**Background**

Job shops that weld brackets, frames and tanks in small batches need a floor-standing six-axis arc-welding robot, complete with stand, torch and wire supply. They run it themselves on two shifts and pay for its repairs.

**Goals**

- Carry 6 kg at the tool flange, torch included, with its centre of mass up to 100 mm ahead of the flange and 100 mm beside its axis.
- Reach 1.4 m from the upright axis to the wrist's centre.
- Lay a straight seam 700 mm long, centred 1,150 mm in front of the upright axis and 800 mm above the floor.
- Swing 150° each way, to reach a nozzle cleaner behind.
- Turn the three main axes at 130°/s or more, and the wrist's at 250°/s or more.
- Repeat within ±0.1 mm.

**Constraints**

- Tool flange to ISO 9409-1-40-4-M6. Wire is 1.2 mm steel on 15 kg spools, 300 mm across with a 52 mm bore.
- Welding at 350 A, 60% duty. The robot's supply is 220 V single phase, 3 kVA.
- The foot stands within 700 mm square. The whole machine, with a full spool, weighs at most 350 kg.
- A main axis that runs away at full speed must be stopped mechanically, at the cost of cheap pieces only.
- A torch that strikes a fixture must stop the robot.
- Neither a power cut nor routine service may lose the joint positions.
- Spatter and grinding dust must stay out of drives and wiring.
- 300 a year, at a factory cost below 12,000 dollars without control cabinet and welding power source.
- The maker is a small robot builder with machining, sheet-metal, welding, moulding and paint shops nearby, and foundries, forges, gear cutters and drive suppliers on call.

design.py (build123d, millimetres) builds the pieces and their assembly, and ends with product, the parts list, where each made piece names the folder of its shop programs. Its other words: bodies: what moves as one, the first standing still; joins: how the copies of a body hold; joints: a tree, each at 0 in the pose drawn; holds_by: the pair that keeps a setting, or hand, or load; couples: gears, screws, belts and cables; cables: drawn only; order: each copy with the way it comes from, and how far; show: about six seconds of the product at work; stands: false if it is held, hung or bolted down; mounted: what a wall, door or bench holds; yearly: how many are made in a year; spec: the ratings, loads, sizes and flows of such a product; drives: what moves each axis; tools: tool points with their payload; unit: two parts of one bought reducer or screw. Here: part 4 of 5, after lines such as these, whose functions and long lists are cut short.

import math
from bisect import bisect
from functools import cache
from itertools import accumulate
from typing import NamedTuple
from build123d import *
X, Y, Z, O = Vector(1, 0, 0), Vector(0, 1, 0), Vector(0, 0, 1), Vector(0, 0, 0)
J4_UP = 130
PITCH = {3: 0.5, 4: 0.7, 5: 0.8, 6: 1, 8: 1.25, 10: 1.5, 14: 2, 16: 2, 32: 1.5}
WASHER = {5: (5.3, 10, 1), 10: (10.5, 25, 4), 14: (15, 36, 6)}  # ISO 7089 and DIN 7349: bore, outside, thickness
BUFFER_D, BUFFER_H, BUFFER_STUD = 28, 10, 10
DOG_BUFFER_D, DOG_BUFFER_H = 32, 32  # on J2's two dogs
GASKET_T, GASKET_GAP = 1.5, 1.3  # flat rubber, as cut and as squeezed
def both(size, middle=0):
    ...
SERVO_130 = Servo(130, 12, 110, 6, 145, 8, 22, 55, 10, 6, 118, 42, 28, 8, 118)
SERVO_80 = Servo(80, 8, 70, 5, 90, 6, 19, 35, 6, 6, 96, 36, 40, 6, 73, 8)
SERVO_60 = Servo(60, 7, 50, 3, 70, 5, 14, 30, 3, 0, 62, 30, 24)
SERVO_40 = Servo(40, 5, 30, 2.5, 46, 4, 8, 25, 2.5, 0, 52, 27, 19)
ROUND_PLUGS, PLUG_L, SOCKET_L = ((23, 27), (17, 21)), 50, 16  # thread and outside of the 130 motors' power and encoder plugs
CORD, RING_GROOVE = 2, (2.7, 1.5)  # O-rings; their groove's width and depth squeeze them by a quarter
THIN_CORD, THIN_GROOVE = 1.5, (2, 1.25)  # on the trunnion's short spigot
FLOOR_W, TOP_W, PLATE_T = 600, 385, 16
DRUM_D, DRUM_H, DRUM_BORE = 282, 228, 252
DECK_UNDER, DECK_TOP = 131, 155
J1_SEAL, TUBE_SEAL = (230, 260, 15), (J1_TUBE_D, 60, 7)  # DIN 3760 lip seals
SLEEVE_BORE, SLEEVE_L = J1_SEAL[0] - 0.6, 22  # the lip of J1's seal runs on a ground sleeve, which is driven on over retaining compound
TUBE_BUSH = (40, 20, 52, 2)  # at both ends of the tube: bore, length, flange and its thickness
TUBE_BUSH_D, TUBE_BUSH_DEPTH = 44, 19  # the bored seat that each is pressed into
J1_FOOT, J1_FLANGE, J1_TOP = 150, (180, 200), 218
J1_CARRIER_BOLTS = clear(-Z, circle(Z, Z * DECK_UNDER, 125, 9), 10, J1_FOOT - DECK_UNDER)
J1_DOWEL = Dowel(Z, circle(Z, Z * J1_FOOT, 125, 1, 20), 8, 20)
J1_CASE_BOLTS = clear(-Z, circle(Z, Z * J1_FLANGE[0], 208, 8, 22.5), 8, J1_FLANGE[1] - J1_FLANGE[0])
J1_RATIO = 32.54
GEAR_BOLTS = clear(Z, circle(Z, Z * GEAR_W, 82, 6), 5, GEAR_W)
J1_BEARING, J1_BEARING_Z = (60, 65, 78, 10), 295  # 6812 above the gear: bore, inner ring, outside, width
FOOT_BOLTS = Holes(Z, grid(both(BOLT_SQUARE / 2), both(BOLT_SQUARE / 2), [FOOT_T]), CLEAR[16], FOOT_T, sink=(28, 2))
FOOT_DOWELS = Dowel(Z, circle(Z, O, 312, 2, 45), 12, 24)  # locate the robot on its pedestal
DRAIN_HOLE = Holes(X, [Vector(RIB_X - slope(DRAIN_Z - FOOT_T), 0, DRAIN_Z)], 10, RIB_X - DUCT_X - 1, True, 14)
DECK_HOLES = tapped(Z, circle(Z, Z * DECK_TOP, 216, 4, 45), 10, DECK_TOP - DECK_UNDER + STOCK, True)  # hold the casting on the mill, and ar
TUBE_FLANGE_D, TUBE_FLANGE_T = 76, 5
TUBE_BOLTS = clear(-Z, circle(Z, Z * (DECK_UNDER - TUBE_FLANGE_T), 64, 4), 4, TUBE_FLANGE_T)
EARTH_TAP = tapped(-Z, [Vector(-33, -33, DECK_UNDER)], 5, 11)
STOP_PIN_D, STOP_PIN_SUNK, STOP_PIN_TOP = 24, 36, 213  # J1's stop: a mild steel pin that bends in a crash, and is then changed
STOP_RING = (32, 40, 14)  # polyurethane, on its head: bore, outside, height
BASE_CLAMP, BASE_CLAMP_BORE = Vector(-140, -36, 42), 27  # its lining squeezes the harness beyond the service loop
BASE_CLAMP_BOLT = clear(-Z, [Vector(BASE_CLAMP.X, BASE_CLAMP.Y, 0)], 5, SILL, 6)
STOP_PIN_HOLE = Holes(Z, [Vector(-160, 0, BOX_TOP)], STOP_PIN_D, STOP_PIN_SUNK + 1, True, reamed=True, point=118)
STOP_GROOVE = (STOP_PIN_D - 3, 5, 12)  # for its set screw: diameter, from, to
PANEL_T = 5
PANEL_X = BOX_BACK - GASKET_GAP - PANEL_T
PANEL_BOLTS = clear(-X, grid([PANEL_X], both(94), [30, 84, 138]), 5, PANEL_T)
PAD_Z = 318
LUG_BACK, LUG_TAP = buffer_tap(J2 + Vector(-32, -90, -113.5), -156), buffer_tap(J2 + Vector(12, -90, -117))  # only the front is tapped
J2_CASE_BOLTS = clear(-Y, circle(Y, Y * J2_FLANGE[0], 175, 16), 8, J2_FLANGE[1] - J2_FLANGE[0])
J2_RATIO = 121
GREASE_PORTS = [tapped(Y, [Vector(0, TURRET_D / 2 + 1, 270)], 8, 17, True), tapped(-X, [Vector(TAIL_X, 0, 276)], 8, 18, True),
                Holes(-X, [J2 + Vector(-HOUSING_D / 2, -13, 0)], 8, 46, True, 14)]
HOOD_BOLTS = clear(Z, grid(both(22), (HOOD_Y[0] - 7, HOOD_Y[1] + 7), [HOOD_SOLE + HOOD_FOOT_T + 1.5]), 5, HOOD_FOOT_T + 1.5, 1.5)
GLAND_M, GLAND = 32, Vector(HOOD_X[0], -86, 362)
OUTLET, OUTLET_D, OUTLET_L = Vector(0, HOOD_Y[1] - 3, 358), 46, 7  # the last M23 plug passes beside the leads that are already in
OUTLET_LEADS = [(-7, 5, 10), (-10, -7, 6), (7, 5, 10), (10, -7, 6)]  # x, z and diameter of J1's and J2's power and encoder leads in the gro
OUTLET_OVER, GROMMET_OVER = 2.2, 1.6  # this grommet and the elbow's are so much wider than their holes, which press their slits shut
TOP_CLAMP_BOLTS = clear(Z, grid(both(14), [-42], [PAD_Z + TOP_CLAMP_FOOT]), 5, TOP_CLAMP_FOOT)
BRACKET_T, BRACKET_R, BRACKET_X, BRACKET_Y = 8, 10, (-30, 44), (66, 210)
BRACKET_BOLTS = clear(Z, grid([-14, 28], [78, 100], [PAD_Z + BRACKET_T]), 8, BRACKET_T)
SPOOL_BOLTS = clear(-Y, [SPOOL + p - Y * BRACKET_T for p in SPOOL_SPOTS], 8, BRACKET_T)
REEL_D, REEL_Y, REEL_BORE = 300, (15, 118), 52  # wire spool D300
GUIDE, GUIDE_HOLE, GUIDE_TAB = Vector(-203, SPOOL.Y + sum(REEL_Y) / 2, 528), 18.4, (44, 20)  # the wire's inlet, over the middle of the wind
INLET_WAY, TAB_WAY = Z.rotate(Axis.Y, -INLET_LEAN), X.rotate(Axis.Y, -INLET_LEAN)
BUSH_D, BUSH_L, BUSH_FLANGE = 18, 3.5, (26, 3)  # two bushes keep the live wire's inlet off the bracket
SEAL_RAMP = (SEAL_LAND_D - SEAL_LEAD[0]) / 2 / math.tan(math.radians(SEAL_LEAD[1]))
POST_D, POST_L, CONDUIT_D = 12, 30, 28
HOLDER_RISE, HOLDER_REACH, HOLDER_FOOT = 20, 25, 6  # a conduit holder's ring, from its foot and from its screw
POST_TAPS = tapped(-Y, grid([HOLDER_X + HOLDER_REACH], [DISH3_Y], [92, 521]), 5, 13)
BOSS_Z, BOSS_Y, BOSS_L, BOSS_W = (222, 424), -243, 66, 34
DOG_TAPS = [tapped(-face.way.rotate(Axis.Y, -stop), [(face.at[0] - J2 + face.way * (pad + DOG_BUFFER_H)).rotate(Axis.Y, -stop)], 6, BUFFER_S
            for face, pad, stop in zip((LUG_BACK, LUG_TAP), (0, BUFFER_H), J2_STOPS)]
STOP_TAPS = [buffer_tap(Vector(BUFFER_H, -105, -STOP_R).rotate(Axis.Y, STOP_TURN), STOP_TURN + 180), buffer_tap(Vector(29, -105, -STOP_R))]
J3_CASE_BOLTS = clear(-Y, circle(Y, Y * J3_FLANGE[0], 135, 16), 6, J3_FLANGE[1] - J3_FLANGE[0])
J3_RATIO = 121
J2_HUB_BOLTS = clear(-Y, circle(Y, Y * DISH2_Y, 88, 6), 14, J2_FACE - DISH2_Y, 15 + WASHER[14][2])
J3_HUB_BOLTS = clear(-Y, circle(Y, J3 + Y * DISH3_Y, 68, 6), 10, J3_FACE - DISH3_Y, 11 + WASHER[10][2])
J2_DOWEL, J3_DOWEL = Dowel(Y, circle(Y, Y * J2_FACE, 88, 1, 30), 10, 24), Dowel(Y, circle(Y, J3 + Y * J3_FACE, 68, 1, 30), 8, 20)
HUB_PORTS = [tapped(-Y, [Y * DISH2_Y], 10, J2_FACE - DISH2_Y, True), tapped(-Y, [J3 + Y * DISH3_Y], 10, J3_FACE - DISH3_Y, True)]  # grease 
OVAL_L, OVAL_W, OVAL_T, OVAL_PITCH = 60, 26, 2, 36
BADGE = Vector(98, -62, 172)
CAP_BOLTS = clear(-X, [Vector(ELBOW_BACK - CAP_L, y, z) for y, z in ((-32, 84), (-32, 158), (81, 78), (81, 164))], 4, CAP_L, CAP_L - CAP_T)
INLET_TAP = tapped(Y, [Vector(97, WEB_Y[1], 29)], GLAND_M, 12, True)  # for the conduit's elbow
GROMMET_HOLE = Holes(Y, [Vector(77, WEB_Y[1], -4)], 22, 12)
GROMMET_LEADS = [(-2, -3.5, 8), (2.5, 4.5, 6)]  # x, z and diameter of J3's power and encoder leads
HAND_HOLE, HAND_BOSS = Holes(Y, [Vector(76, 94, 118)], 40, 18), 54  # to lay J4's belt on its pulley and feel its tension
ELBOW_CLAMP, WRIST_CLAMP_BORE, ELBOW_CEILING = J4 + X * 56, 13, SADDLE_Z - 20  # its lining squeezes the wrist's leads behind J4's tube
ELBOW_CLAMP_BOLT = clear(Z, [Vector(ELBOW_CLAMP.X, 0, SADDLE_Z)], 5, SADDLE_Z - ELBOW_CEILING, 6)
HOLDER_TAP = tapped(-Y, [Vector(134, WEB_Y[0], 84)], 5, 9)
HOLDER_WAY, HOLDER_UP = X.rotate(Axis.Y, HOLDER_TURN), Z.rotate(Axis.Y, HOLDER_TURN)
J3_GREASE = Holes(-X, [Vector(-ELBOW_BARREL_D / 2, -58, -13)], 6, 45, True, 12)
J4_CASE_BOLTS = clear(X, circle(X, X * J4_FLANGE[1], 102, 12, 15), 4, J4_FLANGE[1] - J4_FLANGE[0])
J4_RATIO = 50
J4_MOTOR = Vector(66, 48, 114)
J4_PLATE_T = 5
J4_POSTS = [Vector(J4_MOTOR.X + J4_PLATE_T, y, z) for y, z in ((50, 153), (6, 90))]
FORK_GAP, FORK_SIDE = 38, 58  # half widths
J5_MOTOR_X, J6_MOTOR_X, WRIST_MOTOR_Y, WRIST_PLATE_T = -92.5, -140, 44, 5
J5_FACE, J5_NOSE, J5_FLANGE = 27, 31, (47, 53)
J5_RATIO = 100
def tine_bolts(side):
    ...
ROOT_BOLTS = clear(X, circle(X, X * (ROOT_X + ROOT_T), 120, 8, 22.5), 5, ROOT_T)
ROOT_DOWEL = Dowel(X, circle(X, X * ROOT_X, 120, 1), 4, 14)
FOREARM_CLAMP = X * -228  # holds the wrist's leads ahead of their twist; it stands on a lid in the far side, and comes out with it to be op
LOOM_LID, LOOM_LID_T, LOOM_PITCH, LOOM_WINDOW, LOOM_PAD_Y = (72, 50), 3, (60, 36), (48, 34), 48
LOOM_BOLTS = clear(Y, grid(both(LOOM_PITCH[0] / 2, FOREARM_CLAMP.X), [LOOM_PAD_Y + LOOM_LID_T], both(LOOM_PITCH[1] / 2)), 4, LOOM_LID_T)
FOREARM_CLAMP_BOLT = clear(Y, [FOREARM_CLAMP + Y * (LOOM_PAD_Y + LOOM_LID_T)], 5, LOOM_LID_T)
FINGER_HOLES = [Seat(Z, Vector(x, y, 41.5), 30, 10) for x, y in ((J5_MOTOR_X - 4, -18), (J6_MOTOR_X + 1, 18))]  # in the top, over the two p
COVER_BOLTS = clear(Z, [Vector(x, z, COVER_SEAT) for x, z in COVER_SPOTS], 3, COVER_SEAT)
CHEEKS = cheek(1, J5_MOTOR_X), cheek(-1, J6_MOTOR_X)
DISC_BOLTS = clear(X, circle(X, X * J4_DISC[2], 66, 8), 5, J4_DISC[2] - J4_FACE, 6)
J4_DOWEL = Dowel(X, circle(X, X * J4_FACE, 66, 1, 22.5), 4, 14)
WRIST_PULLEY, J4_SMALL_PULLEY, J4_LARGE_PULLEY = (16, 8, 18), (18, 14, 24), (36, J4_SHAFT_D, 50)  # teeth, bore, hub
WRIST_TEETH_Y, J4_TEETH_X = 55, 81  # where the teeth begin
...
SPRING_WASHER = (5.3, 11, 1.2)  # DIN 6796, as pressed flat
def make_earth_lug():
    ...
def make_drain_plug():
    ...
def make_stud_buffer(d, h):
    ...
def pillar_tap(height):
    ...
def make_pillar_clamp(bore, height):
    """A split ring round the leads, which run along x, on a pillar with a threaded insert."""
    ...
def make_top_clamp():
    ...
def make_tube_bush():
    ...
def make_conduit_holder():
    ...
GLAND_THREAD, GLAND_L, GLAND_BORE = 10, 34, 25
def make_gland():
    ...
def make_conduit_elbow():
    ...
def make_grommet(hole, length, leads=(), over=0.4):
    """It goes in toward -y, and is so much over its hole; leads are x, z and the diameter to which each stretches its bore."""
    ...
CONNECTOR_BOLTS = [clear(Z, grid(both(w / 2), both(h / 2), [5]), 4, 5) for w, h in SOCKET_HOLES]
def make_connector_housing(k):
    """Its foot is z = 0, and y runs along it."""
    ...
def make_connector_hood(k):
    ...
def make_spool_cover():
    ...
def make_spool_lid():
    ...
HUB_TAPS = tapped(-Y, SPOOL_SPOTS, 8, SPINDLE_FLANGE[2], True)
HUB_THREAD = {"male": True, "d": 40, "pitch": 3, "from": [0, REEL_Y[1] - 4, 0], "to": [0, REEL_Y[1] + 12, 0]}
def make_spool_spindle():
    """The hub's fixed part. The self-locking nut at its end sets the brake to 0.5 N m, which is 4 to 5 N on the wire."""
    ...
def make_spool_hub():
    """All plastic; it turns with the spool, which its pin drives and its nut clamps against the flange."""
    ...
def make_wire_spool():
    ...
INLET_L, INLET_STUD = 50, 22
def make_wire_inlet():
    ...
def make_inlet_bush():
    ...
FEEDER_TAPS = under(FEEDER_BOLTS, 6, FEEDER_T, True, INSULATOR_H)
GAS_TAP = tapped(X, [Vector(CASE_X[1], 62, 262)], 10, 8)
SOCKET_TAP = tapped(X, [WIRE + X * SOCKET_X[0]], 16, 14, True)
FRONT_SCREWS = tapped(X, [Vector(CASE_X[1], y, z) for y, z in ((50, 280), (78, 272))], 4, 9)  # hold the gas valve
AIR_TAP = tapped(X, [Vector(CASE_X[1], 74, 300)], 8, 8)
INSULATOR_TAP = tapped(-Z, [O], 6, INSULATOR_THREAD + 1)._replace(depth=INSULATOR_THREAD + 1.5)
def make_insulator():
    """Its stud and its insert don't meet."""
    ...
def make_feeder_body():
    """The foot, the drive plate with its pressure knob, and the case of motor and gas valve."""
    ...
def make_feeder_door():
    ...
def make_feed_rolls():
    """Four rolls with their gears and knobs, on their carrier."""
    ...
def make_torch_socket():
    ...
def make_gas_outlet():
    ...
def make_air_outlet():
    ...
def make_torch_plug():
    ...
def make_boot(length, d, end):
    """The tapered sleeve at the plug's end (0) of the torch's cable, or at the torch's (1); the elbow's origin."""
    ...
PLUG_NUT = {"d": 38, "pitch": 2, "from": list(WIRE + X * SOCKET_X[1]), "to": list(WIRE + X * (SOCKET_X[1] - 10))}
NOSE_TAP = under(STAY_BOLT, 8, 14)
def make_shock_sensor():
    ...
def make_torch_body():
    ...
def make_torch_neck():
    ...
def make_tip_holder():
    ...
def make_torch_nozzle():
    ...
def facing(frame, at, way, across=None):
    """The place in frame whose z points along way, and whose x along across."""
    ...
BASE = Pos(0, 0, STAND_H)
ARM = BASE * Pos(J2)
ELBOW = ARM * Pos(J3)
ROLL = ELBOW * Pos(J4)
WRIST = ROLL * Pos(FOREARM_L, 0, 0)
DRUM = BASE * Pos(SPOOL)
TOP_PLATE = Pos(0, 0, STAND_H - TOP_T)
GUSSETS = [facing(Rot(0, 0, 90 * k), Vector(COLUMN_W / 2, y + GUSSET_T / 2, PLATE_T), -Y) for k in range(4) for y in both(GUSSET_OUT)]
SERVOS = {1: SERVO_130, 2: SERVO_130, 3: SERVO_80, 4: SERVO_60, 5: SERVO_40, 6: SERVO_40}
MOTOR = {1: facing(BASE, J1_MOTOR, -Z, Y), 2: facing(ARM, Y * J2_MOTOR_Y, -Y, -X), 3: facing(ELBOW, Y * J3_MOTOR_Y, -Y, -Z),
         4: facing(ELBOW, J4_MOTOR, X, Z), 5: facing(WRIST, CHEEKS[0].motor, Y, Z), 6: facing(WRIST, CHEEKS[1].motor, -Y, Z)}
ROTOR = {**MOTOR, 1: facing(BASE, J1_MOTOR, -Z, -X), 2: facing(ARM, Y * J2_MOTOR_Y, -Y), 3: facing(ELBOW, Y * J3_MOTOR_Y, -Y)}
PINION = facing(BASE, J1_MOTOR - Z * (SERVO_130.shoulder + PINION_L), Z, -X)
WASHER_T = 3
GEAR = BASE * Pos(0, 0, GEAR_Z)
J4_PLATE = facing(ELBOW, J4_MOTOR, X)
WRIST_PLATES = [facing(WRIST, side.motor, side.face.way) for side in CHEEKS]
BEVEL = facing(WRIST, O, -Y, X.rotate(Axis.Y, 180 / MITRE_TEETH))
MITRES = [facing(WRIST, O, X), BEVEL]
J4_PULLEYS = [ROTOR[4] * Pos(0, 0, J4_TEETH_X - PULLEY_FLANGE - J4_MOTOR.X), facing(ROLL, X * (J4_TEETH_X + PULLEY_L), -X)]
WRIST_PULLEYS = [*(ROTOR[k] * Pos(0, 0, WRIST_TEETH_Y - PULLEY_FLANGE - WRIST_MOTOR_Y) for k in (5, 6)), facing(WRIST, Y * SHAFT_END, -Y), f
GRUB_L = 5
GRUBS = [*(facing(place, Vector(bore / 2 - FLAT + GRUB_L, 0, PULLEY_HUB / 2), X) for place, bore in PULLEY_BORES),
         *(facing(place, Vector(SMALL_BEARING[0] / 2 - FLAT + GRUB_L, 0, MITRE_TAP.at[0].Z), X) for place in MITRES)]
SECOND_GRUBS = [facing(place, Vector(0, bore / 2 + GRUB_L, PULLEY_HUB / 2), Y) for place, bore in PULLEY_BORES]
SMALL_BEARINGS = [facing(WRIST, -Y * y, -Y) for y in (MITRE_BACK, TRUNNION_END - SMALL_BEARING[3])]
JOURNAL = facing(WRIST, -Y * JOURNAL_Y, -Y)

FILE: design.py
COVERS = [facing(WRIST, side.face.way * FORK_SIDE, side.face.way) for side in CHEEKS]
OVALS = [*(facing(ARM, Vector(0, BOSS_Y, z), -Y) for z in BOSS_Z), facing(ELBOW, BADGE, -Y)]
POSTS = [facing(ARM, p, -Y) for p in POST_TAPS.at]
HOLDERS = [*(p * Pos(0, 0, POST_L) for p in POSTS), facing(ELBOW, HOLDER_TAP.at[0], -Y, HOLDER_UP)]
CONNECTORS = [facing(BASE, p, -X, -Y) for p in SOCKETS]
PCB = facing(BASE, BOARD + X * BOARD_T, -X, -Y)
SQUEEZE = (GASKET_T - GASKET_GAP) / 2  # on each side of a gasket
BATTERY_PLACE = facing(BASE, Vector(LID_X, BOARD.Y, BOARD.Z), X)
STOP_PIN_PLACE = BASE * Pos(STOP_PIN_HOLE.at[0] - Z * STOP_PIN_SUNK)
INSULATORS = [ELBOW * Pos(p + Z * SHELF_T) for p in FEEDER_BOLTS.at]
PLUGS = [[facing(MOTOR[k], p + X * 4, X) for k in (1, 2)] for p in SERVO_130.outlets()]
PLUG_TURNS = {3: (X, X), 4: (X - Y, X * 0.7 - Y), 5: (-X, Y * 0.7 - X), 6: (-X, -Y * 0.7 - X)}  # where the power and the encoder lead leave
ANGLED_PLUGS = [{k: Location(Plane((MOTOR[k] * Pos(SERVOS[k].outlets()[encoder])).position, x_dir=ways[encoder], z_dir=-Z if k == 3 else Z)) for k, ways in PLUG_TURNS.items()} for encoder in (0, 1)]
PILLARS = {"Base": (BASE, BASE_CLAMP, BASE_CLAMP_BOLT, BASE_CLAMP_BORE), "Elbow": (ELBOW, ELBOW_CLAMP, ELBOW_CLAMP_BOLT, WRIST_CLAMP_BORE), "Forearm": (WRIST, FOREARM_CLAMP, FOREARM_CLAMP_BOLT, WRIST_CLAMP_BORE)}
PILLAR_H = {name: (bolt.at[0] - at).length - bolt.depth for name, (_, at, bolt, _) in PILLARS.items()}
TUBE_BUSHES = [facing(BASE, Z * (DECK_UNDER - TUBE_FLANGE_T), -Z), facing(BASE, Z * (PAD_Z + 2), Z)]
J1_BEARING_PLACE = BASE * Pos(0, 0, J1_BEARING_Z)
RING_SINK = RING_GROOVE[1] - CORD / 2
RINGS = {"motor": [MOTOR[k] * Pos(0, 0, -RING_SINK) for k in (1, 2, 3)],
         "output": [facing(frame, r.way * (r.output[0][1] + RING_SINK), r.way) for frame, r in ((BASE, J1_REDUCER), (ARM, J2_REDUCER), (ELBOW, J3_REDUCER))],
         "tube": [BASE * Pos(0, 0, DECK_UNDER + CORD / 2)]}
BUFFERS = [facing(frame, tap.at[0], tap.way) for frame, taps in ((BASE, [LUG_TAP]), (ELBOW, STOP_TAPS)) for tap in taps]
BUSHES = [facing(BASE, GUIDE, INLET_WAY), facing(BASE, GUIDE - INLET_WAY * BRACKET_T, -INLET_WAY)]
EARTH = facing(BASE, EARTH_TAP.at[0], -Z, X - Y)


def heads(holes, *frames):
    return [frame * head for frame in frames for head in holes.heads()]


def on_washers(places, size):
    return [place * Pos(0, 0, WASHER[size][2]) for place in places]


def pillar_clamp(name):
    frame, at, bolt, bore = PILLARS[name]
    return facing(frame, at, bolt.way) * make_pillar_clamp(bore, PILLAR_H[name])


# Socket cap screws by what they hold: thread, length, and where their heads bear. They are grade 12.9, and all but the earth screw are set in thread-locking adhesive,
# as are the set screws and buffers. The earth screw stays bare for contact, and a conical spring washer keeps it tight. The grease plugs are set in thread sealant,
# and the covers of elbow and forearm and the loom's lid on flange sealant.
# The lower arm's hub screws get their full torque (M14 205 N m, M10 74 N m) on hardened washers, which press the casting with 100 MPa;
# the hubs then hold 3,200 and 1,160 N m by friction (2,100 and 770 if greasy), and each dowel 1,300 and 650 more. The forearm's screws get 5 N m.
# J5's output screws get 6 N m and hold 73 N m on their dry face; its two dowels alone bear the 66 N m peak, at 120 MPa in the wrist.
SCREWS = {
    "foot": (16, 35, heads(FOOT_BOLTS, BASE)),
    "J1 carrier": (10, 35, heads(J1_CARRIER_BOLTS, BASE)),
    "J1 case": (8, 35, heads(J1_CASE_BOLTS, BASE)),
    "J1 gear": (5, 25, heads(GEAR_BOLTS, GEAR)),
    "J1 pinion": (8, 20, [facing(PINION, -Z * WASHER_T, -Z)]),
    "J1 motor": (8, 25, heads(SERVO_130.bolts(), MOTOR[1])),
    "J1 tube": (4, 12, heads(TUBE_BOLTS, BASE)),
    "earth": (5, 12, [EARTH * Pos(0, 0, EYE_T + WASHER[5][2] + SPRING_WASHER[2])]),
    "connector plate": (5, 16, heads(PANEL_BOLTS, BASE)),
    "battery lid": (4, 12, heads(LID_BOLTS, BASE)),
    "connectors": (4, 10, heads(CONNECTOR_BOLTS[0], CONNECTORS[0]) + heads(CONNECTOR_BOLTS[1], CONNECTORS[1])),
    "board": (3, 6, [facing(BASE, p + X * (STANDOFF_L + BOARD_T), X) for p in STANDOFF_HOLES.at]),
    "harness cover": (5, 16, heads(HOOD_BOLTS, BASE)),
    "base clamp": (5, 16, heads(BASE_CLAMP_BOLT, BASE)),
    "top clamp": (5, 16, heads(TOP_CLAMP_BOLTS, BASE)),
    "spool bracket": (8, 20, heads(BRACKET_BOLTS, BASE)),
    "spool hub": (8, 16, heads(SPOOL_BOLTS, BASE)),
    "J2 case": (8, 35, heads(J2_CASE_BOLTS, ARM)),
    "J2 motor": (8, 25, heads(SERVO_130.bolts(), MOTOR[2])),
    "J2 input": (8, 50, [facing(ARM, Y * J2_REDUCER.input[0][1], -Y)]),
    "J2 hub": (14, 50, on_washers(heads(J2_HUB_BOLTS, ARM), 14)),
    "arm plates": (5, 10, [place * Pos(x, 0, OVAL_T) for place in OVALS[:2] for x in both(OVAL_PITCH / 2)]),
    "arm holders": (5, 45, [place * Pos(0, 0, HOLDER_FOOT) for place in HOLDERS[:2]]),
    "J3 hub": (10, 40, on_washers(heads(J3_HUB_BOLTS, ARM), 10)),
    "J3 case": (6, 35, heads(J3_CASE_BOLTS, ELBOW)),
    "J3 motor": (6, 20, heads(SERVO_80.bolts(), MOTOR[3])),
    "J3 input": (6, 45, [facing(ELBOW, Y * J3_REDUCER.input[0][1], -Y)]),
    "elbow plate": (5, 10, [OVALS[2] * Pos(x, 0, OVAL_T) for x in both(OVAL_PITCH / 2)]),
    "elbow holder": (5, 12, [HOLDERS[2] * Pos(0, 0, HOLDER_FOOT)]),
    "elbow cover": (4, 12, heads(CAP_BOLTS, ELBOW)),
    "J4 case": (4, 25, heads(J4_CASE_BOLTS, ROLL)),
    "J4 motor": (5, 12, heads(SERVO_60.bolts(), MOTOR[4])),
    "J4 plate": (5, 16, [facing(ELBOW, p - X * J4_PLATE_T, -X) for p in J4_POSTS]),
    "J4 flange": (5, 16, heads(DISC_BOLTS, ROLL)),
    "forearm": (5, 25, on_washers(heads(ROOT_BOLTS, WRIST), 5)),
    "elbow clamp": (5, 20, heads(ELBOW_CLAMP_BOLT, ELBOW)),
    "forearm clamp": (5, 10, heads(FOREARM_CLAMP_BOLT, WRIST)),
    "loom lid": (4, 10, heads(LOOM_BOLTS, WRIST)),
    "J5 case": (4, 14, heads(tine_bolts(1), WRIST)),
    "bearing housing": (4, 14, heads(tine_bolts(-1), WRIST)),
    **{f"J{k} motor": (4, 10, heads(SERVO_40.bolts(), MOTOR[k])) for k in (5, 6)},
    **{f"J{k} plate": (4, 12, [facing(WRIST, p + side.face.way * WRIST_PLATE_T, side.face.way) for p in side.plate.at]) for k, side in zip((5, 6), CHEEKS)},
    **{f"J{k} cover": (3, 16, heads(COVER_BOLTS, place)) for k, place in zip((5, 6), COVERS)},
    "J5 output": (5, 16, [place * Pos(0, 0, BONDED_SEAL[2]) for place in heads(J5_OUTPUT_BOLTS, WRIST)]),
    "trunnion": (4, 12, heads(TRUNNION_BOLTS, WRIST)),
    "J6 case": (4, 20, heads(J6_CASE_BOLTS, WRIST)),

    "tool flange": (3, 10, heads(FLANGE_BOLTS, WRIST)),
    "adapter": (6, 12, heads(ADAPTER_BOLTS, WRIST)),
    "sensor": (4, 60, heads(SENSOR_BOLTS, WRIST)),
    "stay": (8, 30, heads(STAY_BOLT, WRIST)),
    "saddle": (6, 20, heads(SADDLE_BOLTS, WRIST)),
    "torch cap": (5, 20, heads(CLAMP_BOLTS, WRIST)),
    "feeder plate": (6, 20, heads(SHELF_BOLTS, ELBOW)),
    "feeder": (6, 16, heads(FEEDER_BOLTS, ELBOW)),
    "gas valve": (4, 8, heads(FRONT_SCREWS, ELBOW)),
}


PAINTED = "J2 case", "J2 hub", "J3 case", "J3 hub", "forearm", "J5 cover", "J6 cover", "J6 case", "elbow cover", "harness cover"  # sprayed with the arm


def screw_name(group):
    d, length, _ = SCREWS[group]
    return f"{'Painted screw' if group in PAINTED else 'Screw'} M{d}x{length}"


def cap_screws(d, length, painted=False):
    return [place * make_cap_screw(d, length) for group, row in SCREWS.items() if row[:2] == (d, length) and (group in PAINTED) == painted for place in row[2]]


def screws(*groups):
    """The names of the screws of these groups."""
    names = []
    for group in groups:
        before = sum(len(SCREWS[other][2]) for other in list(SCREWS)[:list(SCREWS).index(group)] if screw_name(other) == screw_name(group))
        names += [f"{screw_name(group)}-{before + k + 1}" for k in range(len(SCREWS[group][2]))]
    return names


def copies(piece, places):
    return [place * piece for place in places]


if __name__ == "__main__":
    assembly = Compound(children=[
        make_floor_plate(),  # Floor plate-1
        Pos(0, 0, PLATE_T) * make_column(),  # Column-1
        *copies(make_gusset(), GUSSETS),  # Gusset
        TOP_PLATE * make_top_plate(),  # Top plate-1
        *copies(make_dowel(FOOT_DOWELS.d, FOOT_DOWELS.length), FOOT_DOWELS.places(BASE)),  # Foot dowel

        BASE * make_base(),  # Base-1
        BASE * Pos(0, 0, DRUM_H - J1_SEAL[2]) * make_lip_seal(*J1_SEAL),  # J1 seal-1
        facing(BASE, DRAIN_HOLE.at[0], X) * make_drain_plug(),  # Drain plug-1
        *copies(make_set_screw(10, 10), [facing(BASE, p - Z * (DECK_HOLES.depth - 1), -Z) for p in DECK_HOLES.at]),  # Deck plug
        EARTH * make_earth_lug(),  # Earth lug-1
        EARTH * Pos(0, 0, EYE_T) * make_sleeve(*WASHER[5]),  # Earth washer-1
        EARTH * Pos(0, 0, EYE_T + WASHER[5][2]) * make_sleeve(*SPRING_WASHER),  # Earth lock washer-1
        STOP_PIN_PLACE * make_stop_pin(),  # Stop pin-1
        STOP_PIN_PLACE * Pos(0, 0, STOP_NECK) * make_sleeve(STOP_RING[0] - 0.6, *STOP_RING[1:]),  # Stop ring-1
        facing(STOP_PIN_PLACE, Vector(-STOP_GROOVE[0] / 2 - 16, 0, sum(STOP_GROOVE[1:]) / 2), -X) * make_set_screw(6, 16),  # Stop pin screw-1
        BASE * make_j1_cable_tube(),  # J1 cable tube-1
        *copies(make_tube_bush(), TUBE_BUSHES),  # Tube bush
        pillar_clamp("Base"),  # Base clamp-1
        facing(BASE, X * (PANEL_X + PANEL_T - SQUEEZE), X) * make_panel_gasket(),  # Panel gasket-1
        BASE * make_connector_plate(),  # Connector plate-1
        BATTERY_PLACE * Pos(0, 0, PANEL_T - SQUEEZE) * make_lid_gasket(),  # Lid gasket-1
        BATTERY_PLACE * make_battery_lid(),  # Battery lid-1
        CONNECTORS[0] * make_connector_housing(0),  # Power housing-1
        CONNECTORS[0] * make_connector_hood(0),  # Power hood-1
        CONNECTORS[1] * make_connector_housing(1),  # Connector housing-1
        CONNECTORS[1] * make_connector_hood(1),  # Connector hood-1
        *copies(make_sleeve(3, STANDOFF_HOLES.d, STANDOFF_L), [facing(BASE, p, X) for p in STANDOFF_HOLES.at]),  # Standoff
        PCB * make_battery_board(),  # Battery board-1

        BASE * make_turret(),  # Turret-1
        BASE * Pos(0, 0, J1_FLANGE[1] + SEAL_RAMP) * make_sleeve(SLEEVE_BORE, J1_SEAL[0], SLEEVE_L),  # Seal sleeve-1
        BASE * Pos(0, 0, PAD_Z - TUBE_SEAL[2]) * make_lip_seal(*TUBE_SEAL),  # Tube seal-1
        BASE * make_reducer_case(J1_REDUCER),  # J1 reducer case-1
        BASE * make_reducer_output(J1_REDUCER),  # J1 reducer output-1
        BASE * make_reducer_input(J1_REDUCER),  # J1 reducer input-1
        GEAR * make_j1_gear(),  # J1 gear-1
        J1_BEARING_PLACE * make_gear_bearing_inner(),  # J1 gear bearing inner-1
        J1_BEARING_PLACE * make_gear_bearing_outer(),  # J1 gear bearing outer-1
        *copies(make_dowel(J1_DOWEL.d, J1_DOWEL.length), J1_DOWEL.places(BASE) + J3_DOWEL.places(ARM)),  # Dowel 8
        PINION * make_j1_pinion(),  # J1 pinion-1
        facing(PINION, O, -Z) * make_sleeve(9, 28, WASHER_T),  # Pinion washer-1
        *copies(make_stator(SERVO_130), [MOTOR[1], MOTOR[2]]),  # Stator 130
        *copies(make_rotor(SERVO_130), [ROTOR[1], ROTOR[2]]),  # Rotor 130
        *copies(make_brake(SERVO_130), [MOTOR[1], MOTOR[2]]),  # Brake 130
        *copies(make_encoder(SERVO_130), [MOTOR[1], MOTOR[2]]),  # Encoder 130
        *copies(make_motor_plug(0), PLUGS[0]),  # Motor plug
        *copies(make_motor_plug(1), PLUGS[1]),  # Encoder plug
        ARM * make_reducer_case(J2_REDUCER),  # J2 reducer case-1
        ARM * make_reducer_output(J2_REDUCER),  # J2 reducer output-1
        ARM * make_reducer_input(J2_REDUCER),  # J2 reducer input-1
        facing(ARM, Y * J2_REDUCER.pilot_ring[1], Y) * make_reducer_ring(J2_REDUCER),  # J2 reducer ring-1
        *copies(make_o_ring(SERVO_130.ring), RINGS["motor"][:2]),  # O-ring 118
        RINGS["output"][0] * make_o_ring(CARRIER_RINGS[0]),  # O-ring 158-1
        *copies(make_o_ring(SERVO_80.ring), [RINGS["output"][0], RINGS["motor"][2]]),  # O-ring 73
        *copies(make_o_ring(HUB_RING), RINGS["tube"] + RINGS["output"][1:]),  # O-ring 50
        *copies(make_set_screw(8, 8), [facing(BASE, port.at[0] - port.way * 3, port.way) for port in GREASE_PORTS]),  # Grease plug M8
        BASE * make_top_clamp(),  # Top clamp-1
        BASE * make_harness_cover(),  # Harness cover-1
        facing(BASE, GLAND, -X) * make_gland(),  # Conduit gland-1
        BASE * Pos(0, 0, PAD_Z - SQUEEZE) * make_cover_gasket(),  # Cover gasket-1
        BASE * Pos(OUTLET) * make_grommet(OUTLET_D, OUTLET_L, OUTLET_LEADS, OUTLET_OVER),  # Cover grommet-1
        *copies(make_stud_buffer(BUFFER_D, BUFFER_H), BUFFERS),  # Stud buffer
        *copies(make_stud_buffer(DOG_BUFFER_D, DOG_BUFFER_H), [facing(ARM, tap.at[0], tap.way) for tap in DOG_TAPS]),  # Dog buffer

        BASE * make_spool_bracket(),  # Spool bracket-1
        DRUM * make_spool_cover(),  # Spool cover-1
        DRUM * make_spool_spindle(),  # Spool spindle-1
        DRUM * make_spool_hub(),  # Spool hub-1
        DRUM * make_wire_spool(),  # Wire spool-1
        facing(DRUM, Y * REEL_Y[1], Y) * make_sleeve(HUB_THREAD["d"], 76, 11),  # Spool nut-1
        DRUM * make_spool_lid(),  # Spool lid-1
        *copies(make_inlet_bush(), BUSHES),  # Inlet bush
        BUSHES[0] * Pos(0, 0, BUSH_FLANGE[1]) * make_wire_inlet(),  # Wire inlet-1
        BUSHES[1] * Pos(0, 0, BUSH_FLANGE[1]) * make_nut(12, 18, 6),  # Inlet nut-1

        ARM * make_lower_arm(),  # Lower arm-1
        *copies(make_dowel(J2_DOWEL.d, J2_DOWEL.length), J2_DOWEL.places(ARM)),  # Dowel 10
        *copies(make_sleeve(*WASHER[14]), heads(J2_HUB_BOLTS, ARM)),  # Hub washer M14
        *copies(make_sleeve(*WASHER[10]), heads(J3_HUB_BOLTS, ARM)),  # Hub washer M10
        *copies(make_set_screw(10, 10), [facing(ARM, port.at[0], -Y) for port in HUB_PORTS]),  # Grease plug M10
        *copies(make_oval_plate(), OVALS),  # Oval plate
        *copies(make_holder_post(), POSTS),  # Holder post
        *copies(make_conduit_holder(), HOLDERS),  # Conduit holder

        ELBOW * make_elbow(),  # Elbow-1
        ELBOW * make_elbow_cover(),  # Elbow cover-1
        ELBOW * make_reducer_case(J3_REDUCER),  # J3 reducer case-1
        ELBOW * make_reducer_output(J3_REDUCER),  # J3 reducer output-1
        ELBOW * make_reducer_input(J3_REDUCER),  # J3 reducer input-1
        facing(ELBOW, Y * J3_REDUCER.pilot_ring[1], Y) * make_reducer_ring(J3_REDUCER),  # J3 reducer ring-1
        MOTOR[3] * make_stator(SERVO_80),  # Stator 80-1
        ROTOR[3] * make_rotor(SERVO_80),  # Rotor 80-1
        MOTOR[3] * make_brake(SERVO_80),  # Brake 80-1
        MOTOR[3] * make_encoder(SERVO_80),  # Encoder 80-1
        facing(ELBOW, J3_GREASE.at[0] + X * 2, -X) * make_set_screw(6, 6),  # Grease plug M6-1
        facing(ELBOW, INLET_TAP.at[0], Y) * make_conduit_elbow(),  # Conduit elbow-1
        ELBOW * Pos(GROMMET_HOLE.at[0]) * make_grommet(GROMMET_HOLE.d, 8, GROMMET_LEADS, GROMMET_OVER),  # Elbow grommet-1
        ELBOW * Pos(HAND_HOLE.at[0]) * make_grommet(HAND_HOLE.d, 8),  # Blanking plug-1
        pillar_clamp("Elbow"),  # Elbow clamp-1
        ROLL * make_coupling_half(0),  # Coupling socket-1
        ROLL * make_coupling_half(1),  # Coupling plug-1
        *copies(make_angled_plug(0), ANGLED_PLUGS[0].values()),  # Angled power plug
        *copies(make_angled_plug(1), ANGLED_PLUGS[1].values()),  # Angled encoder plug
        ROLL * make_reducer_case(J4_REDUCER),  # J4 reducer case-1
        ROLL * make_reducer_output(J4_REDUCER),  # J4 reducer output-1
        ROLL * make_reducer_input(J4_REDUCER),  # J4 reducer input-1
        MOTOR[4] * make_stator(SERVO_60),  # Stator 60-1
        ROTOR[4] * make_rotor(SERVO_60),  # Rotor 60-1
        MOTOR[4] * make_brake(SERVO_60),  # Brake 60-1
        MOTOR[4] * make_encoder(SERVO_60),  # Encoder 60-1
        J4_PLATE * make_j4_motor_plate(),  # J4 motor plate-1
        J4_PULLEYS[0] * make_j4_motor_pulley(),  # J4 motor pulley-1
        J4_PULLEYS[1] * make_j4_reducer_pulley(),  # J4 reducer pulley-1
        facing(ROLL, X * (J4_TEETH_X + 0.5), X) * make_belt((J4_MOTOR.Y, J4_MOTOR.Z - J4_UP), J4_SMALL_PULLEY[0], J4_LARGE_PULLEY[0]),  # J4 belt-1

        ROLL * make_j4_flange(),  # J4 flange-1
        ROLL * make_j4_cable_tube(),  # J4 cable tube-1
        WRIST * make_forearm(),  # Forearm-1
        *copies(make_dowel(J4_DOWEL.d, J4_DOWEL.length), J4_DOWEL.places(ROLL) + ROOT_DOWEL.places(WRIST)),  # Dowel 4
        *copies(make_sleeve(*WASHER[5]), heads(ROOT_BOLTS, WRIST)),  # Forearm washer
        pillar_clamp("Forearm"),  # Forearm clamp-1
        facing(WRIST, FOREARM_CLAMP + Y * LOOM_PAD_Y, Y) * make_loom_lid(),  # Loom lid-1
        *copies(make_grommet(FINGER_HOLES[0].d, 6), [WRIST * Pos(hole.at) * Rot(90, 0, 0) for hole in FINGER_HOLES]),  # Forearm plug
        *copies(make_forearm_cover(), COVERS),  # Forearm cover
        *copies(make_stator(SERVO_40), [MOTOR[5], MOTOR[6]]),  # Stator 40
        *copies(make_rotor(SERVO_40), [ROTOR[5], ROTOR[6]]),  # Rotor 40
        *copies(make_brake(SERVO_40), [MOTOR[5], MOTOR[6]]),  # Brake 40
        *copies(make_encoder(SERVO_40), [MOTOR[5], MOTOR[6]]),  # Encoder 40
        *copies(make_wrist_motor_plate(), WRIST_PLATES),  # Wrist motor plate
        *copies(make_wrist_pulley(), WRIST_PULLEYS),  # Wrist pulley
        facing(WRIST, Y * (WRIST_TEETH_Y + 0.5), Y) * make_belt((J5_MOTOR_X, 0), WRIST_PULLEY[0], WRIST_PULLEY[0]),  # J5 belt-1
        facing(WRIST, -Y * (WRIST_TEETH_Y + 0.5), -Y) * make_belt((J6_MOTOR_X, 0), WRIST_PULLEY[0], WRIST_PULLEY[0]),  # J6 belt-1
        *copies(make_set_screw(3, GRUB_L), GRUBS + SECOND_GRUBS),  # Set screw
        WRIST * make_reducer_case(J5_REDUCER),  # J5 reducer case-1
        WRIST * make_reducer_output(J5_REDUCER),  # J5 reducer output-1
        WRIST * make_reducer_input(J5_REDUCER),  # J5 reducer input-1
        WRIST * make_bearing_housing(),  # Bearing housing-1
        JOURNAL * make_sleeve(*LARGE_BEARING[:2], LARGE_BEARING[3]),  # Wrist bearing inner-1
        JOURNAL * make_sleeve(*LARGE_BEARING[1:]),  # Wrist bearing outer-1
        facing(WRIST, -Y * (FORK_GAP + 1.5 + WRIST_SEAL[2]), Y) * make_lip_seal(*WRIST_SEAL),  # Wrist seal-1

        WRIST * make_wrist_body(),  # Wrist body-1
        *copies(make_dowel(J5_DOWELS.d, J5_DOWELS.length), J5_DOWELS.places(WRIST)),  # Dowel 5
        *copies(make_sleeve(*BONDED_SEAL), heads(J5_OUTPUT_BOLTS, WRIST)),  # Bonded washer
        facing(WRIST, Y * (J5_FACE + RING_SINK), Y) * make_o_ring(J5_RING),  # O-ring 35-1
        WRIST * make_trunnion(),  # Trunnion-1
        facing(WRIST, -Y * TRUNNION_RING_Y, Y) * make_o_ring(TRUNNION_GROOVE[0], THIN_CORD),  # Trunnion O-ring-1
        *copies(make_sleeve(*SMALL_BEARING[:2], SMALL_BEARING[3]), SMALL_BEARINGS),  # Shaft bearing inner
        *copies(make_sleeve(*SMALL_BEARING[1:]), SMALL_BEARINGS),  # Shaft bearing outer
        BEVEL * make_bevel_shaft(),  # Bevel shaft-1
        facing(WRIST, -Y * SHAFT_SEAL_Y, -Y) * make_lip_seal(*SHAFT_SEAL),  # Shaft seal-1
        facing(WRIST, X * MITRE_BACK, X) * make_sleeve(*SHIM),  # Mitre shim-1
        *copies(make_set_screw(6, 6), [facing(WRIST, port.at[0] - port.way, port.way) for port in WRIST_PORTS]),  # Wrist plug
        *copies(make_mitre_gear(), MITRES),  # Mitre gear
        WRIST * make_reducer_case(J6_REDUCER),  # J6 reducer case-1
        WRIST * make_reducer_output(J6_REDUCER),  # J6 reducer output-1
        WRIST * make_reducer_input(J6_REDUCER),  # J6 reducer input-1
        facing(WRIST, X * J6_REDUCER.pilot_ring[1], X) * make_reducer_ring(J6_REDUCER),  # J6 reducer ring-1
        WRIST * make_tool_flange(),  # Tool flange-1

        facing(WRIST, FLANGE_DOWEL.at[0] - X * 6, X) * make_dowel(FLANGE_DOWEL.d, 12),  # Flange dowel-1
        WRIST * make_sensor_adapter(),  # Sensor adapter-1
        WRIST * make_shock_sensor(),  # Shock sensor-1
        facing(WRIST, STAY_DOWEL.at[0] - X * 7, X) * make_dowel(STAY_DOWEL.d, 14),  # Stay dowel-1
        WRIST * make_torch_stay(),  # Torch stay-1
        *copies(make_dowel(TORCH_KEY.d, TORCH_KEY.length), SADDLE_DOWELS.places(WRIST) + TORCH_KEY.places(WRIST)),  # Saddle dowel
        WRIST * make_torch_saddle(),  # Torch saddle-1

        WRIST * make_torch_cap(),  # Torch cap-1
        WRIST * make_torch_body(),  # Torch body-1
        WRIST * make_torch_neck(),  # Torch neck-1
        WRIST * NECK_END.location * make_tip_holder(),  # Tip holder-1
        WRIST * NECK_END.location * make_torch_nozzle(),  # Torch nozzle-1

        ELBOW * make_feeder_plate(),  # Feeder plate-1
        *copies(make_insulator(), INSULATORS),  # Insulator
        ELBOW * make_feeder_body(),  # Feeder body-1
        ELBOW * make_feeder_door(),  # Feeder door-1
        ELBOW * make_feed_rolls(),  # Feed rolls-1
        ELBOW * make_torch_socket(),  # Torch socket-1
        ELBOW * make_gas_outlet(),  # Gas outlet-1
        ELBOW * make_air_outlet(),  # Air outlet-1
        ELBOW * make_torch_plug(),  # Torch plug-1
        ELBOW * make_boot(*PLUG_BOOT, 0),  # Plug boot-1
        ELBOW * make_boot(*TORCH_BOOT, 1),  # Torch boot-1

        *cap_screws(3, 6),  # Screw M3x6
        *cap_screws(3, 10),  # Screw M3x10
        *cap_screws(4, 8),  # Screw M4x8
        *cap_screws(4, 10),  # Screw M4x10
        *cap_screws(4, 12),  # Screw M4x12
        *cap_screws(4, 14),  # Screw M4x14
        *cap_screws(4, 25),  # Screw M4x25
        *cap_screws(4, 60),  # Screw M4x60
        *cap_screws(5, 10),  # Screw M5x10
        *cap_screws(5, 12),  # Screw M5x12
        *cap_screws(5, 16),  # Screw M5x16
        *cap_screws(5, 20),  # Screw M5x20
        *cap_screws(5, 25),  # Screw M5x25
        *cap_screws(5, 45),  # Screw M5x45
        *cap_screws(6, 12),  # Screw M6x12
        *cap_screws(6, 16),  # Screw M6x16
        *cap_screws(6, 20),  # Screw M6x20
        *cap_screws(6, 45),  # Screw M6x45
        *cap_screws(8, 16),  # Screw M8x16
        *cap_screws(8, 20),  # Screw M8x20
        *cap_screws(8, 25),  # Screw M8x25
        *cap_screws(8, 30),  # Screw M8x30
        *cap_screws(8, 35),  # Screw M8x35
        *cap_screws(8, 50),  # Screw M8x50
        *cap_screws(10, 35),  # Screw M10x35
        *cap_screws(16, 35),  # Screw M16x35
        *cap_screws(3, 16, True),  # Painted screw M3x16
        *cap_screws(4, 12, True),  # Painted screw M4x12
        *cap_screws(4, 20, True),  # Painted screw M4x20
        *cap_screws(5, 16, True),  # Painted screw M5x16
        *cap_screws(5, 25, True),  # Painted screw M5x25
        *cap_screws(6, 35, True),  # Painted screw M6x35
        *cap_screws(8, 35, True),  # Painted screw M8x35
        *cap_screws(10, 40, True),  # Painted screw M10x40
        *cap_screws(14, 50, True),  # Painted screw M14x50
    ])


# ================================================================ product
ORANGE, BLACK, GREY = "#d2692f paint", "black paint", "#7d8791 paint"
IRON, CAST_AL, STEEL, BAR_AL, C45, GEAR_STEEL = "cast iron", "aluminium A356", "mild steel S235", "aluminium 6061-T6", "steel C45", "case-hardening steel 16MnCr5"
# The foundry delivers the lower arm, the elbow and the forearm heat-treated to T6, as their casting orders say.
MADE = {
    "Floor plate": (STEEL, GREY), "Column": (STEEL, GREY), "Gusset": (STEEL, GREY), "Top plate": (STEEL, GREY),
    "Base": (IRON, BLACK), "J1 cable tube": (C45, "blackened steel"), "Connector plate": (STEEL, BLACK), "Battery board": ("FR4", "green plastic"),
    "Turret": ("ductile iron", ORANGE), "J1 gear": (GEAR_STEEL, "steel"), "J1 pinion": (GEAR_STEEL, "steel"), "Harness cover": (CAST_AL, ORANGE), "Spool bracket": (STEEL, BLACK),
    "Lower arm": (CAST_AL, ORANGE), "Oval plate": (BAR_AL, "aluminium"), "Holder post": (BAR_AL, "aluminium"),
    "Elbow": (CAST_AL, ORANGE), "Elbow cover": (CAST_AL, ORANGE), "J4 motor plate": (STEEL, "zinc steel"),
    "J4 flange": (BAR_AL, ORANGE), "J4 cable tube": ("acetal (POM)", "white plastic"), "Forearm": (CAST_AL, ORANGE), "Forearm cover": (CAST_AL, ORANGE),
    "Wrist motor plate": (STEEL, "zinc steel"), "Bearing housing": (BAR_AL, "aluminium"),
    "Wrist body": (BAR_AL, ORANGE), "Trunnion": (C45, "steel"), "Bevel shaft": (C45, "steel"), "Tool flange": (C45, "blackened steel"),
    "Sensor adapter": (BAR_AL, "aluminium"), "Torch stay": (BAR_AL, "aluminium"), "Torch saddle": (BAR_AL, "aluminium"), "Torch cap": (BAR_AL, "aluminium"), "Feeder plate": (BAR_AL, BLACK),
    "Stop pin": (STEEL, "blackened steel"), "Battery lid": (STEEL, BLACK), "Loom lid": (BAR_AL, ORANGE), **{f"{name} gasket": ("rubber NBR", "black rubber") for name in ("Panel", "Lid", "Cover")},
}


def bought(name, finish, material, grams, threads=()):
    return {"bought": name, "finish": finish, "material": material, "grams": grams, **({"threads": list(threads)} if threads else {})}


def thread(male, d, a, b, pitch=0):
    return {"male": male, "d": d, "pitch": pitch or PITCH[d], "from": list(a), "to": list(b)}


def servo_pieces(s, watts, top_rpm, brake, grams, cap="black plastic", encoder="17-bit absolute encoder"):
    name = f"AC servo motor 220 V {watts} W at 3000 rpm, {top_rpm} rpm at most, {s.side} flange, with 24 V brake of {brake} N m and {encoder}"
    sockets = [[thread(True, size, p + X * SOCKET_L, p + X * 4, 1)] * (s.side > 100) for p, (size, _) in zip(s.outlets(), ROUND_PLUGS)]
    return {f"Stator {s.side}": bought(name, BLACK, "aluminium", grams[0]), f"Rotor {s.side}": bought(name, "steel", "steel", grams[1], s.end_tap().threads() if s.key else ()),
            f"Brake {s.side}": bought(name, BLACK, "steel", grams[2], sockets[0]), f"Encoder {s.side}": bought(name, cap, "aluminium", grams[3], sockets[1])}


def reducer_pieces(joint, r, name, grams, finish="steel"):
    return {f"{joint} reducer case": bought(name, finish, "steel", grams[0]), f"{joint} reducer output": bought(name, "steel", "steel", grams[1], r.taps.threads()),
            f"{joint} reducer input": bought(name, "steel", "steel", grams[2], [t for taps in r.input_taps for t in taps.threads()]),
            **({f"{joint} reducer ring": bought(name, "black rubber", "rubber NBR", 2)} if r.pilot_ring else {})}


FEEDER, TORCH = "four-roll robot wire feeder 24 V 90 W with gas valve", "air-cooled robot MIG torch 350 A"
POWER_CONNECTOR, CONNECTOR = "heavy-duty connector 16B, 72 contacts 250 V 10 A", "heavy-duty connector 10B, 42 gold contacts"
COUPLING = "keyed in-line connector, 12 contacts 250 V 5 A and 12 screened signal contacts"
SPOOL_HUB, TORCH_PLUG = "insulating hub for a D300 wire spool, with driving pin and adjustable friction brake", "Euro central plug of the torch cable, 350 A"
BOUGHT = {
    **servo_pieces(SERVO_130, 1500, 4000, 12, (5600, 1900, 1600, 350)), **servo_pieces(SERVO_80, 750, 5000, 3.8, (2000, 620, 750, 250), "aluminium"),
    **servo_pieces(SERVO_60, 200, 6000, 1.3, (750, 220, 380, 130)), **servo_pieces(SERVO_40, 100, 6000, 0.38, (330, 90, 190, 70), encoder="17-bit absolute multi-turn encoder without battery"),
    **reducer_pieces("J1", J1_REDUCER, f"hollow cycloidal reducer 50C, {J1_RATIO}:1, with angular-contact main bearings", (4100, 9000, 1500)),
    **reducer_pieces("J2", J2_REDUCER, f"cycloidal reducer 40E, {J2_RATIO}:1, with angular-contact main bearings and seal", (4000, 4950, 350), ORANGE),
    **reducer_pieces("J3", J3_REDUCER, f"cycloidal reducer 20E, {J3_RATIO}:1, with angular-contact main bearings and seal", (2000, 2530, 170), ORANGE),
    **reducer_pieces("J4", J4_REDUCER, f"hollow strain wave reducer 25, {J4_RATIO}:1, with crossed-roller bearing and seals", (950, 850, 270)),
    **reducer_pieces("J5", J5_REDUCER, f"strain wave reducer 17, {J5_RATIO}:1, with crossed-roller bearing and seals", (440, 200, 20)),
    **reducer_pieces("J6", J6_REDUCER, f"strain wave reducer 14, {J6_RATIO}:1, with crossed-roller bearing and seals", (400, 220, 30), ORANGE),
    **{piece: bought(f"keyed M{size} {what}", "nickel", "zinc", grams, [thread(False, size, O, Z * (SOCKET_L - 4), 1)])
       for piece, what, grams, (size, _) in zip(("Motor plug", "Encoder plug"), ("motor plug 250 V 20 A", "encoder plug, 9 contacts"), (90, 50), ROUND_PLUGS)},
    "Angled power plug": bought("keyed angled servo motor plug, 6 contacts 250 V 9 A, latching", "black plastic", "PBT-GF30", 5),
    "Angled encoder plug": bought("keyed angled servo encoder plug, 7 contacts, latching", "black plastic", "PBT-GF30", 4),
    "Coupling socket": bought(COUPLING, "black plastic", "PBT-GF30", 10), "Coupling plug": bought(COUPLING, "black plastic", "PBT-GF30", 12),
    **{piece: bought(f"timing pulley HTD {size[0]}-5M-9, bore {size[1]}", "aluminium", "aluminium", grams, [t for tap in pulley_taps(*size) for t in tap.threads()])
       for piece, size, grams in (("J4 motor pulley", J4_SMALL_PULLEY, 16), ("J4 reducer pulley", J4_LARGE_PULLEY, 46), ("Wrist pulley", WRIST_PULLEY, 14))},
    **{f"J1 gear bearing {ring}": bought("ball bearing 6812, 60x78x10", "steel", "steel", grams) for ring, grams in (("inner", 40), ("outer", 65))},
    "Mitre gear": bought(f"hardened mitre gear, module {MITRE_MODULE}, {MITRE_TEETH} teeth", "blackened steel", "steel", 30, MITRE_TAP.threads()),
    **{f"J{k} belt": bought(f"toothed belt HTD {length}-5M-9", "black rubber", "rubber CR", length // 28) for k, length in ((4, 240), (5, 265), (6, 360))},
    **{f"{name} bearing {ring}": {"bought": f"BEARING {size}"} for name, size in (("Wrist", 6805), ("Shaft", 688)) for ring in ("inner", "outer")},
    **{f"O-ring {bore}": {"bought": f"ORING {bore}x{CORD}"} for bore in (CARRIER_RINGS[0], SERVO_130.ring, SERVO_80.ring, HUB_RING, J5_RING)},
    "Trunnion O-ring": {"bought": f"ORING {TRUNNION_GROOVE[0]}x{THIN_CORD}"},
    "Bonded washer": bought("bonded sealing washer M5, {}x{}x{}, steel with NBR lip".format(*BONDED_SEAL), "zinc steel", "steel", 0.4),
    "J1 seal": bought("lip seal DIN 3760 A {}x{}x{}".format(*J1_SEAL), "black rubber", "rubber NBR", 260),
    "Seal sleeve": bought(f"stainless wear sleeve {J1_SEAL[0]} for a lip seal, plunge-ground to Ra 0.4, with a rolled edge", "steel", "stainless steel", 38),
    "Tube seal": bought("lip seal DIN 3760 A {}x{}x{}".format(*TUBE_SEAL), "black rubber", "rubber NBR", 16),
    **{piece: bought("lip seal DIN 3760 A {}x{}x{}".format(*size), "black rubber", "rubber NBR", grams) for piece, size, grams in (("Wrist seal", WRIST_SEAL, 3), ("Shaft seal", SHAFT_SEAL, 1))},
    "Mitre shim": bought("shim ring DIN 988 {}x{}x{}".format(*SHIM), "steel", "steel", 0.3), "Wrist plug": {"bought": "ISO4026 M6x6"},
    **{f"Hub washer M{size}": bought(f"hardened washer DIN 7349 {WASHER[size][0]}", ORANGE, "steel", grams) for size, grams in ((14, 40), (10, 13))}, "Forearm washer": {"bought": "ISO7089 M5", "finish": ORANGE},
    **{piece: {"bought": f"ISO2338 {pin.d}x{pin.length}"} for piece, pin in (("Foot dowel", FOOT_DOWELS), ("Dowel 10", J2_DOWEL), ("Dowel 8", J1_DOWEL), ("Dowel 5", J5_DOWELS), ("Dowel 4", J4_DOWEL), ("Saddle dowel", TORCH_KEY))},
    "Tube bush": bought(f"slit flanged plastic bush {TUBE_BUSH[0]}x{TUBE_BUSH_D}x{TUBE_BUSH[1]}", "white plastic", "PA6", 7),
    **{f"{name} clamp": bought(f"hinged cable clamp {bore} with rubber lining, on a stand-off with M5 insert", "black plastic", "PA6-GF30", round(PILLAR_H[name] / 4), pillar_tap(PILLAR_H[name]).threads()) for name, (*_, bore) in PILLARS.items()},
    "Top clamp": bought(f"two-part flanged cable clamp {BASE_CLAMP_BORE} with rubber lining", "black plastic", "PA6-GF30", 28),
    "Earth lug": bought("crimped ring terminal M5, 2.5 mm2", "nickel", "copper", 1), "Earth washer": {"bought": "ISO7089 M5"}, "Earth lock washer": bought("conical spring washer DIN 6796 5", "zinc steel", "steel", 0.7),
    "Drain plug": bought("hexagon head screw plug M10", BLACK, "steel", 18, [thread(True, DRAIN_HOLE.d, O, -Z * 10)]), "Deck plug": {"bought": "ISO4026 M10x10"},
    "Stop ring": bought("polyurethane ring {}x{}x{}, 95 Shore A".format(*STOP_RING), "black plastic", "TPU", 8), "Stop pin screw": {"bought": "ISO4026 M6x16"},
    "Dog buffer": bought(f"polyurethane stop buffer {DOG_BUFFER_D}x{DOG_BUFFER_H}, 95 Shore A, between steel plates, with M6 stud", "black plastic", "TPU", 52, [thread(True, 6, O, -Z * BUFFER_STUD)]),
    "Stud buffer": bought(f"polyurethane stop buffer {BUFFER_D}x{BUFFER_H}, 95 Shore A, on a steel plate with M6 stud", "#d2692f plastic", "TPU", 16, [thread(True, 6, O, -Z * BUFFER_STUD)]),
    "Pinion washer": bought("washer DIN 440 R 9", "zinc steel", "steel", 13),
    "Grease plug M10": {"bought": "ISO4026 M10x10", "finish": ORANGE}, "Grease plug M8": {"bought": "ISO4026 M8x8"}, "Grease plug M6": {"bought": "ISO4026 M6x6"}, "Set screw": {"bought": f"ISO4026 M3x{GRUB_L}"},
    "Flange dowel": {"bought": "ISO2338 6x12"}, "Stay dowel": {"bought": "ISO2338 4x14"}, "Standoff": {"bought": f"STANDOFF M3x{STANDOFF_L}"}, "Inlet nut": {"bought": "ISO4035 M12"},
    "Power housing": bought(POWER_CONNECTOR, GREY, "aluminium", 270), "Power hood": bought(POWER_CONNECTOR, "#b4b8b4 paint", "aluminium", 330),
    "Connector housing": bought(CONNECTOR, GREY, "aluminium", 210), "Connector hood": bought(CONNECTOR, "#b4b8b4 paint", "aluminium", 260),
    "Conduit gland": bought(f"divisible conduit gland M{GLAND_M}x1.5 with sealing ring and strain relief", "black plastic", "PA6", 28, [thread(True, GLAND_M, O, -Z * GLAND_THREAD)]),
    "Conduit elbow": bought(f"divisible swivelling conduit elbow M{GLAND_M}x1.5", "black plastic", "PA6", 38, [thread(True, GLAND_M, O, -Z * GLAND_THREAD)]),
    "Conduit holder": bought(f"hinged conduit holder {CONDUIT_D}", "black plastic", "PA6", 8),
    "Cover grommet": bought(f"slit sealing grommet {OUTLET_D} for two 10 and two 6 mm leads", "black rubber", "rubber EPDM", 20),
    "Elbow grommet": bought(f"slit sealing grommet {GROMMET_HOLE.d} for an 8 and a 6 mm lead", "black rubber", "rubber EPDM", 4),
    "Blanking plug": bought(f"blanking plug {HAND_HOLE.d}", "black rubber", "rubber EPDM", 14), "Forearm plug": bought(f"blanking plug {FINGER_HOLES[0].d}", "black rubber", "rubber EPDM", 7),
    "Spool cover": bought("cover for a D300 wire spool, back", "black plastic", "PP", 400), "Spool lid": bought("cover for a D300 wire spool, lid", "black plastic", "PP", 440),
    "Spool spindle": bought(SPOOL_HUB, "zinc steel", "steel", 490, HUB_TAPS.threads()), "Spool hub": bought(SPOOL_HUB, "black plastic", "PA6-GF30", 280, [HUB_THREAD]),
    "Spool nut": bought("spool hub nut", "black plastic", "PA6-GF30", 45, [thread(False, HUB_THREAD["d"], O, Z * 11, HUB_THREAD["pitch"])]),
    "Wire spool": {**bought("spool S300 with 15 kg of 1.2 mm welding wire", "copper", "steel", 15800), "prop": True},
    "Wire inlet": bought("straight wire conduit coupling M12 with a ceramic bell mouth", "nickel", "brass", 110, [thread(True, 12, O, -Z * INLET_STUD, 1.75)]),
    "Inlet bush": bought(f"insulating shoulder bush for M12, {BUSH_D} across", "black plastic", "PA6-GF30", 1),
    "Insulator": bought(f"stand-off insulator {INSULATOR_D}x{INSULATOR_H} 600 V, with steel M6 stud and insert", "white plastic", "PBT-GF30", 16,
                        [*INSULATOR_TAP.threads(), thread(True, 6, Z * INSULATOR_H, Z * (INSULATOR_H + INSULATOR_THREAD))]),
    "Feeder body": bought(FEEDER, "#2a2a2c paint", "aluminium", 5400, [*FEEDER_TAPS.threads(), *GAS_TAP.threads(), *FRONT_SCREWS.threads(), *AIR_TAP.threads(), *SOCKET_TAP.threads()]),
    "Feeder door": bought(FEEDER, "clear", "PC", 105), "Feed rolls": bought(FEEDER, "steel", "steel", 850),
    "Gas outlet": bought("gas quick coupling M10 with cap", "#a8322a plastic", "brass", 70, [thread(True, GAS_TAP.d, GAS_TAP.at[0], GAS_TAP.at[0] - X * GAS_TAP.thread)]),
    "Air outlet": bought("push-in coupling M8 for the torch's blow-out air", "nickel", "brass", 14, [thread(True, AIR_TAP.d, AIR_TAP.at[0], AIR_TAP.at[0] - X * AIR_TAP.thread)]),
    "Torch socket": bought(FEEDER, "brass", "brass", 380, [{"male": True, **PLUG_NUT}, {**SOCKET_TAP.threads()[0], "male": True}]),
    "Torch plug": bought(TORCH_PLUG, "black plastic", "PA6", 280, [{"male": False, **PLUG_NUT}]), "Plug boot": bought(TORCH_PLUG, "black rubber", "rubber EPDM", 50),
    "Shock sensor": bought("torch shock sensor 24 V, normally closed", "#4a4a48 paint", "aluminium", 620, NOSE_TAP.threads()),
    "Torch body": bought(TORCH, "black plastic", "PA6-GF30", 440), "Torch boot": bought(TORCH, "black rubber", "rubber EPDM", 80), "Torch neck": bought(TORCH, "#1c2029 plastic", "copper", 290),
    "Tip holder": bought(TORCH, "brass", "brass", 110), "Torch nozzle": bought(TORCH, "nickel", "copper", 120),
    **{screw_name(group): {"bought": f"ISO4762 M{d}x{length}", **({"finish": ORANGE} if group in PAINTED else {})} for group, (d, length, _) in SCREWS.items()},
}


def named(*pieces):
    """Copies: a piece's name is its first, and (name, numbers...) are those."""
    return [f"{name}-{k}" for p in pieces for name, *numbers in [(p, 1) if isinstance(p, str) else p] for k in numbers]


def motor(k, *parts):
    return named(*((f"{part} {SERVOS[k].side}", 2 if k in (2, 6) else 1) for part in parts or ("Stator", "Brake", "Encoder")))


def reducer(k):
    return named(*(f"J{k} reducer {part}" for part in ("case", "output", "input", "ring") if f"J{k} reducer {part}" in BOUGHT))


FOUR, SIX, EIGHT = range(1, 5), range(1, 7), range(1, 9)
TORCH_PARTS = named("Torch body", "Torch boot", "Torch neck", "Tip holder", "Torch nozzle")
FEEDER_PARTS = named("Feeder body", "Feed rolls", "Torch socket", "Feeder door")
BODIES = {
    "base": named("Base"),
    "turret": named("Turret", "Seal sleeve", "Tube seal", "J1 reducer case", "J2 reducer case", "J2 reducer ring", ("Motor plug", 1, 2), ("Encoder plug", 1, 2), ("O-ring 118", 1, 2), ("Grease plug M8", 1, 2, 3), "Harness cover", "Conduit gland", "Cover gasket", "Cover grommet", "Stud buffer",
                    "Spool bracket", "Spool cover", "Spool spindle", "Spool lid", ("Inlet bush", 1, 2), "Wire inlet", "Inlet nut", "J1 gear bearing outer", "Top clamp")
    + motor(1) + motor(2) + screws("J1 case", "J1 motor", "J2 case", "J2 motor", "top clamp", "harness cover", "spool bracket", "spool hub"),
    "spool": named("Spool hub", "Wire spool", "Spool nut"),
    "J1 gear": named("J1 reducer input", "J1 gear", "J1 gear bearing inner") + screws("J1 gear"),
    "J1 rotor": motor(1, "Rotor") + named("J1 pinion", "Pinion washer") + screws("J1 pinion"),
    "J2 rotor": motor(2, "Rotor") + named("J2 reducer input") + screws("J2 input"),
    "lower arm": named("Lower arm", "J2 reducer output", "J3 reducer output", ("O-ring 50", 2, 3), ("Oval plate", 1, 2), ("Holder post", 1, 2), ("Conduit holder", 1, 2), ("Stud buffer", 2, 3), ("Dog buffer", 1, 2), ("Grease plug M10", 1, 2),
                       "Dowel 10", ("Dowel 8", 2), ("Hub washer M14", *SIX), ("Hub washer M10", *SIX))
    + screws("J2 hub", "J3 hub", "arm plates", "arm holders"),
    "elbow": named("Elbow", "Elbow cover", "J3 reducer case", "J3 reducer ring", "J4 reducer case", ("O-ring 73", 2), "Grease plug M6", "Conduit elbow", "Elbow grommet", "J4 motor plate", "J4 belt", ("Oval plate", 3), ("Conduit holder", 3),
                   "Feeder plate", ("Insulator", *FOUR), "Gas outlet", "Air outlet", "Torch plug", "Plug boot", "Blanking plug", "Elbow clamp", "Coupling socket", "Coupling plug", ("Angled power plug", 1, 2), ("Angled encoder plug", 1, 2))
    + FEEDER_PARTS + motor(3) + motor(4) + screws("J3 case", "J3 motor", "elbow plate", "elbow holder", "elbow cover", "J4 case", "J4 motor", "J4 plate", "elbow clamp", "feeder plate", "feeder", "gas valve"),
    "J3 rotor": motor(3, "Rotor") + named("J3 reducer input") + screws("J3 input"),
    "J4 rotor": motor(4, "Rotor") + named("J4 motor pulley", ("Set screw", 1, 9)),
    "J4 input": named("J4 reducer input", "J4 reducer pulley", ("Set screw", 2, 10)),
    "forearm": named("J4 reducer output", "J4 flange", "J4 cable tube", "Forearm", ("Forearm cover", 1, 2), ("Wrist motor plate", 1, 2), "J5 belt", "J6 belt", "J5 reducer case", "Bearing housing", "Wrist bearing outer",
                     "Wrist seal", ("Dowel 4", 1, 2), ("Forearm washer", *EIGHT), "Forearm clamp", "Loom lid", ("Forearm plug", 1, 2), ("Angled power plug", 3, 4), ("Angled encoder plug", 3, 4))
    + motor(5) + motor(6) + screws("J4 flange", "forearm", "forearm clamp", "loom lid", "J5 case", "bearing housing", *(f"J{k} {part}" for k in (5, 6) for part in ("motor", "plate", "cover"))),
    "J5 rotor": motor(5, "Rotor") + named("Wrist pulley", ("Set screw", 3, 11)),
    "J6 rotor": motor(6, "Rotor") + named(("Wrist pulley", 2), ("Set screw", 4, 12)),
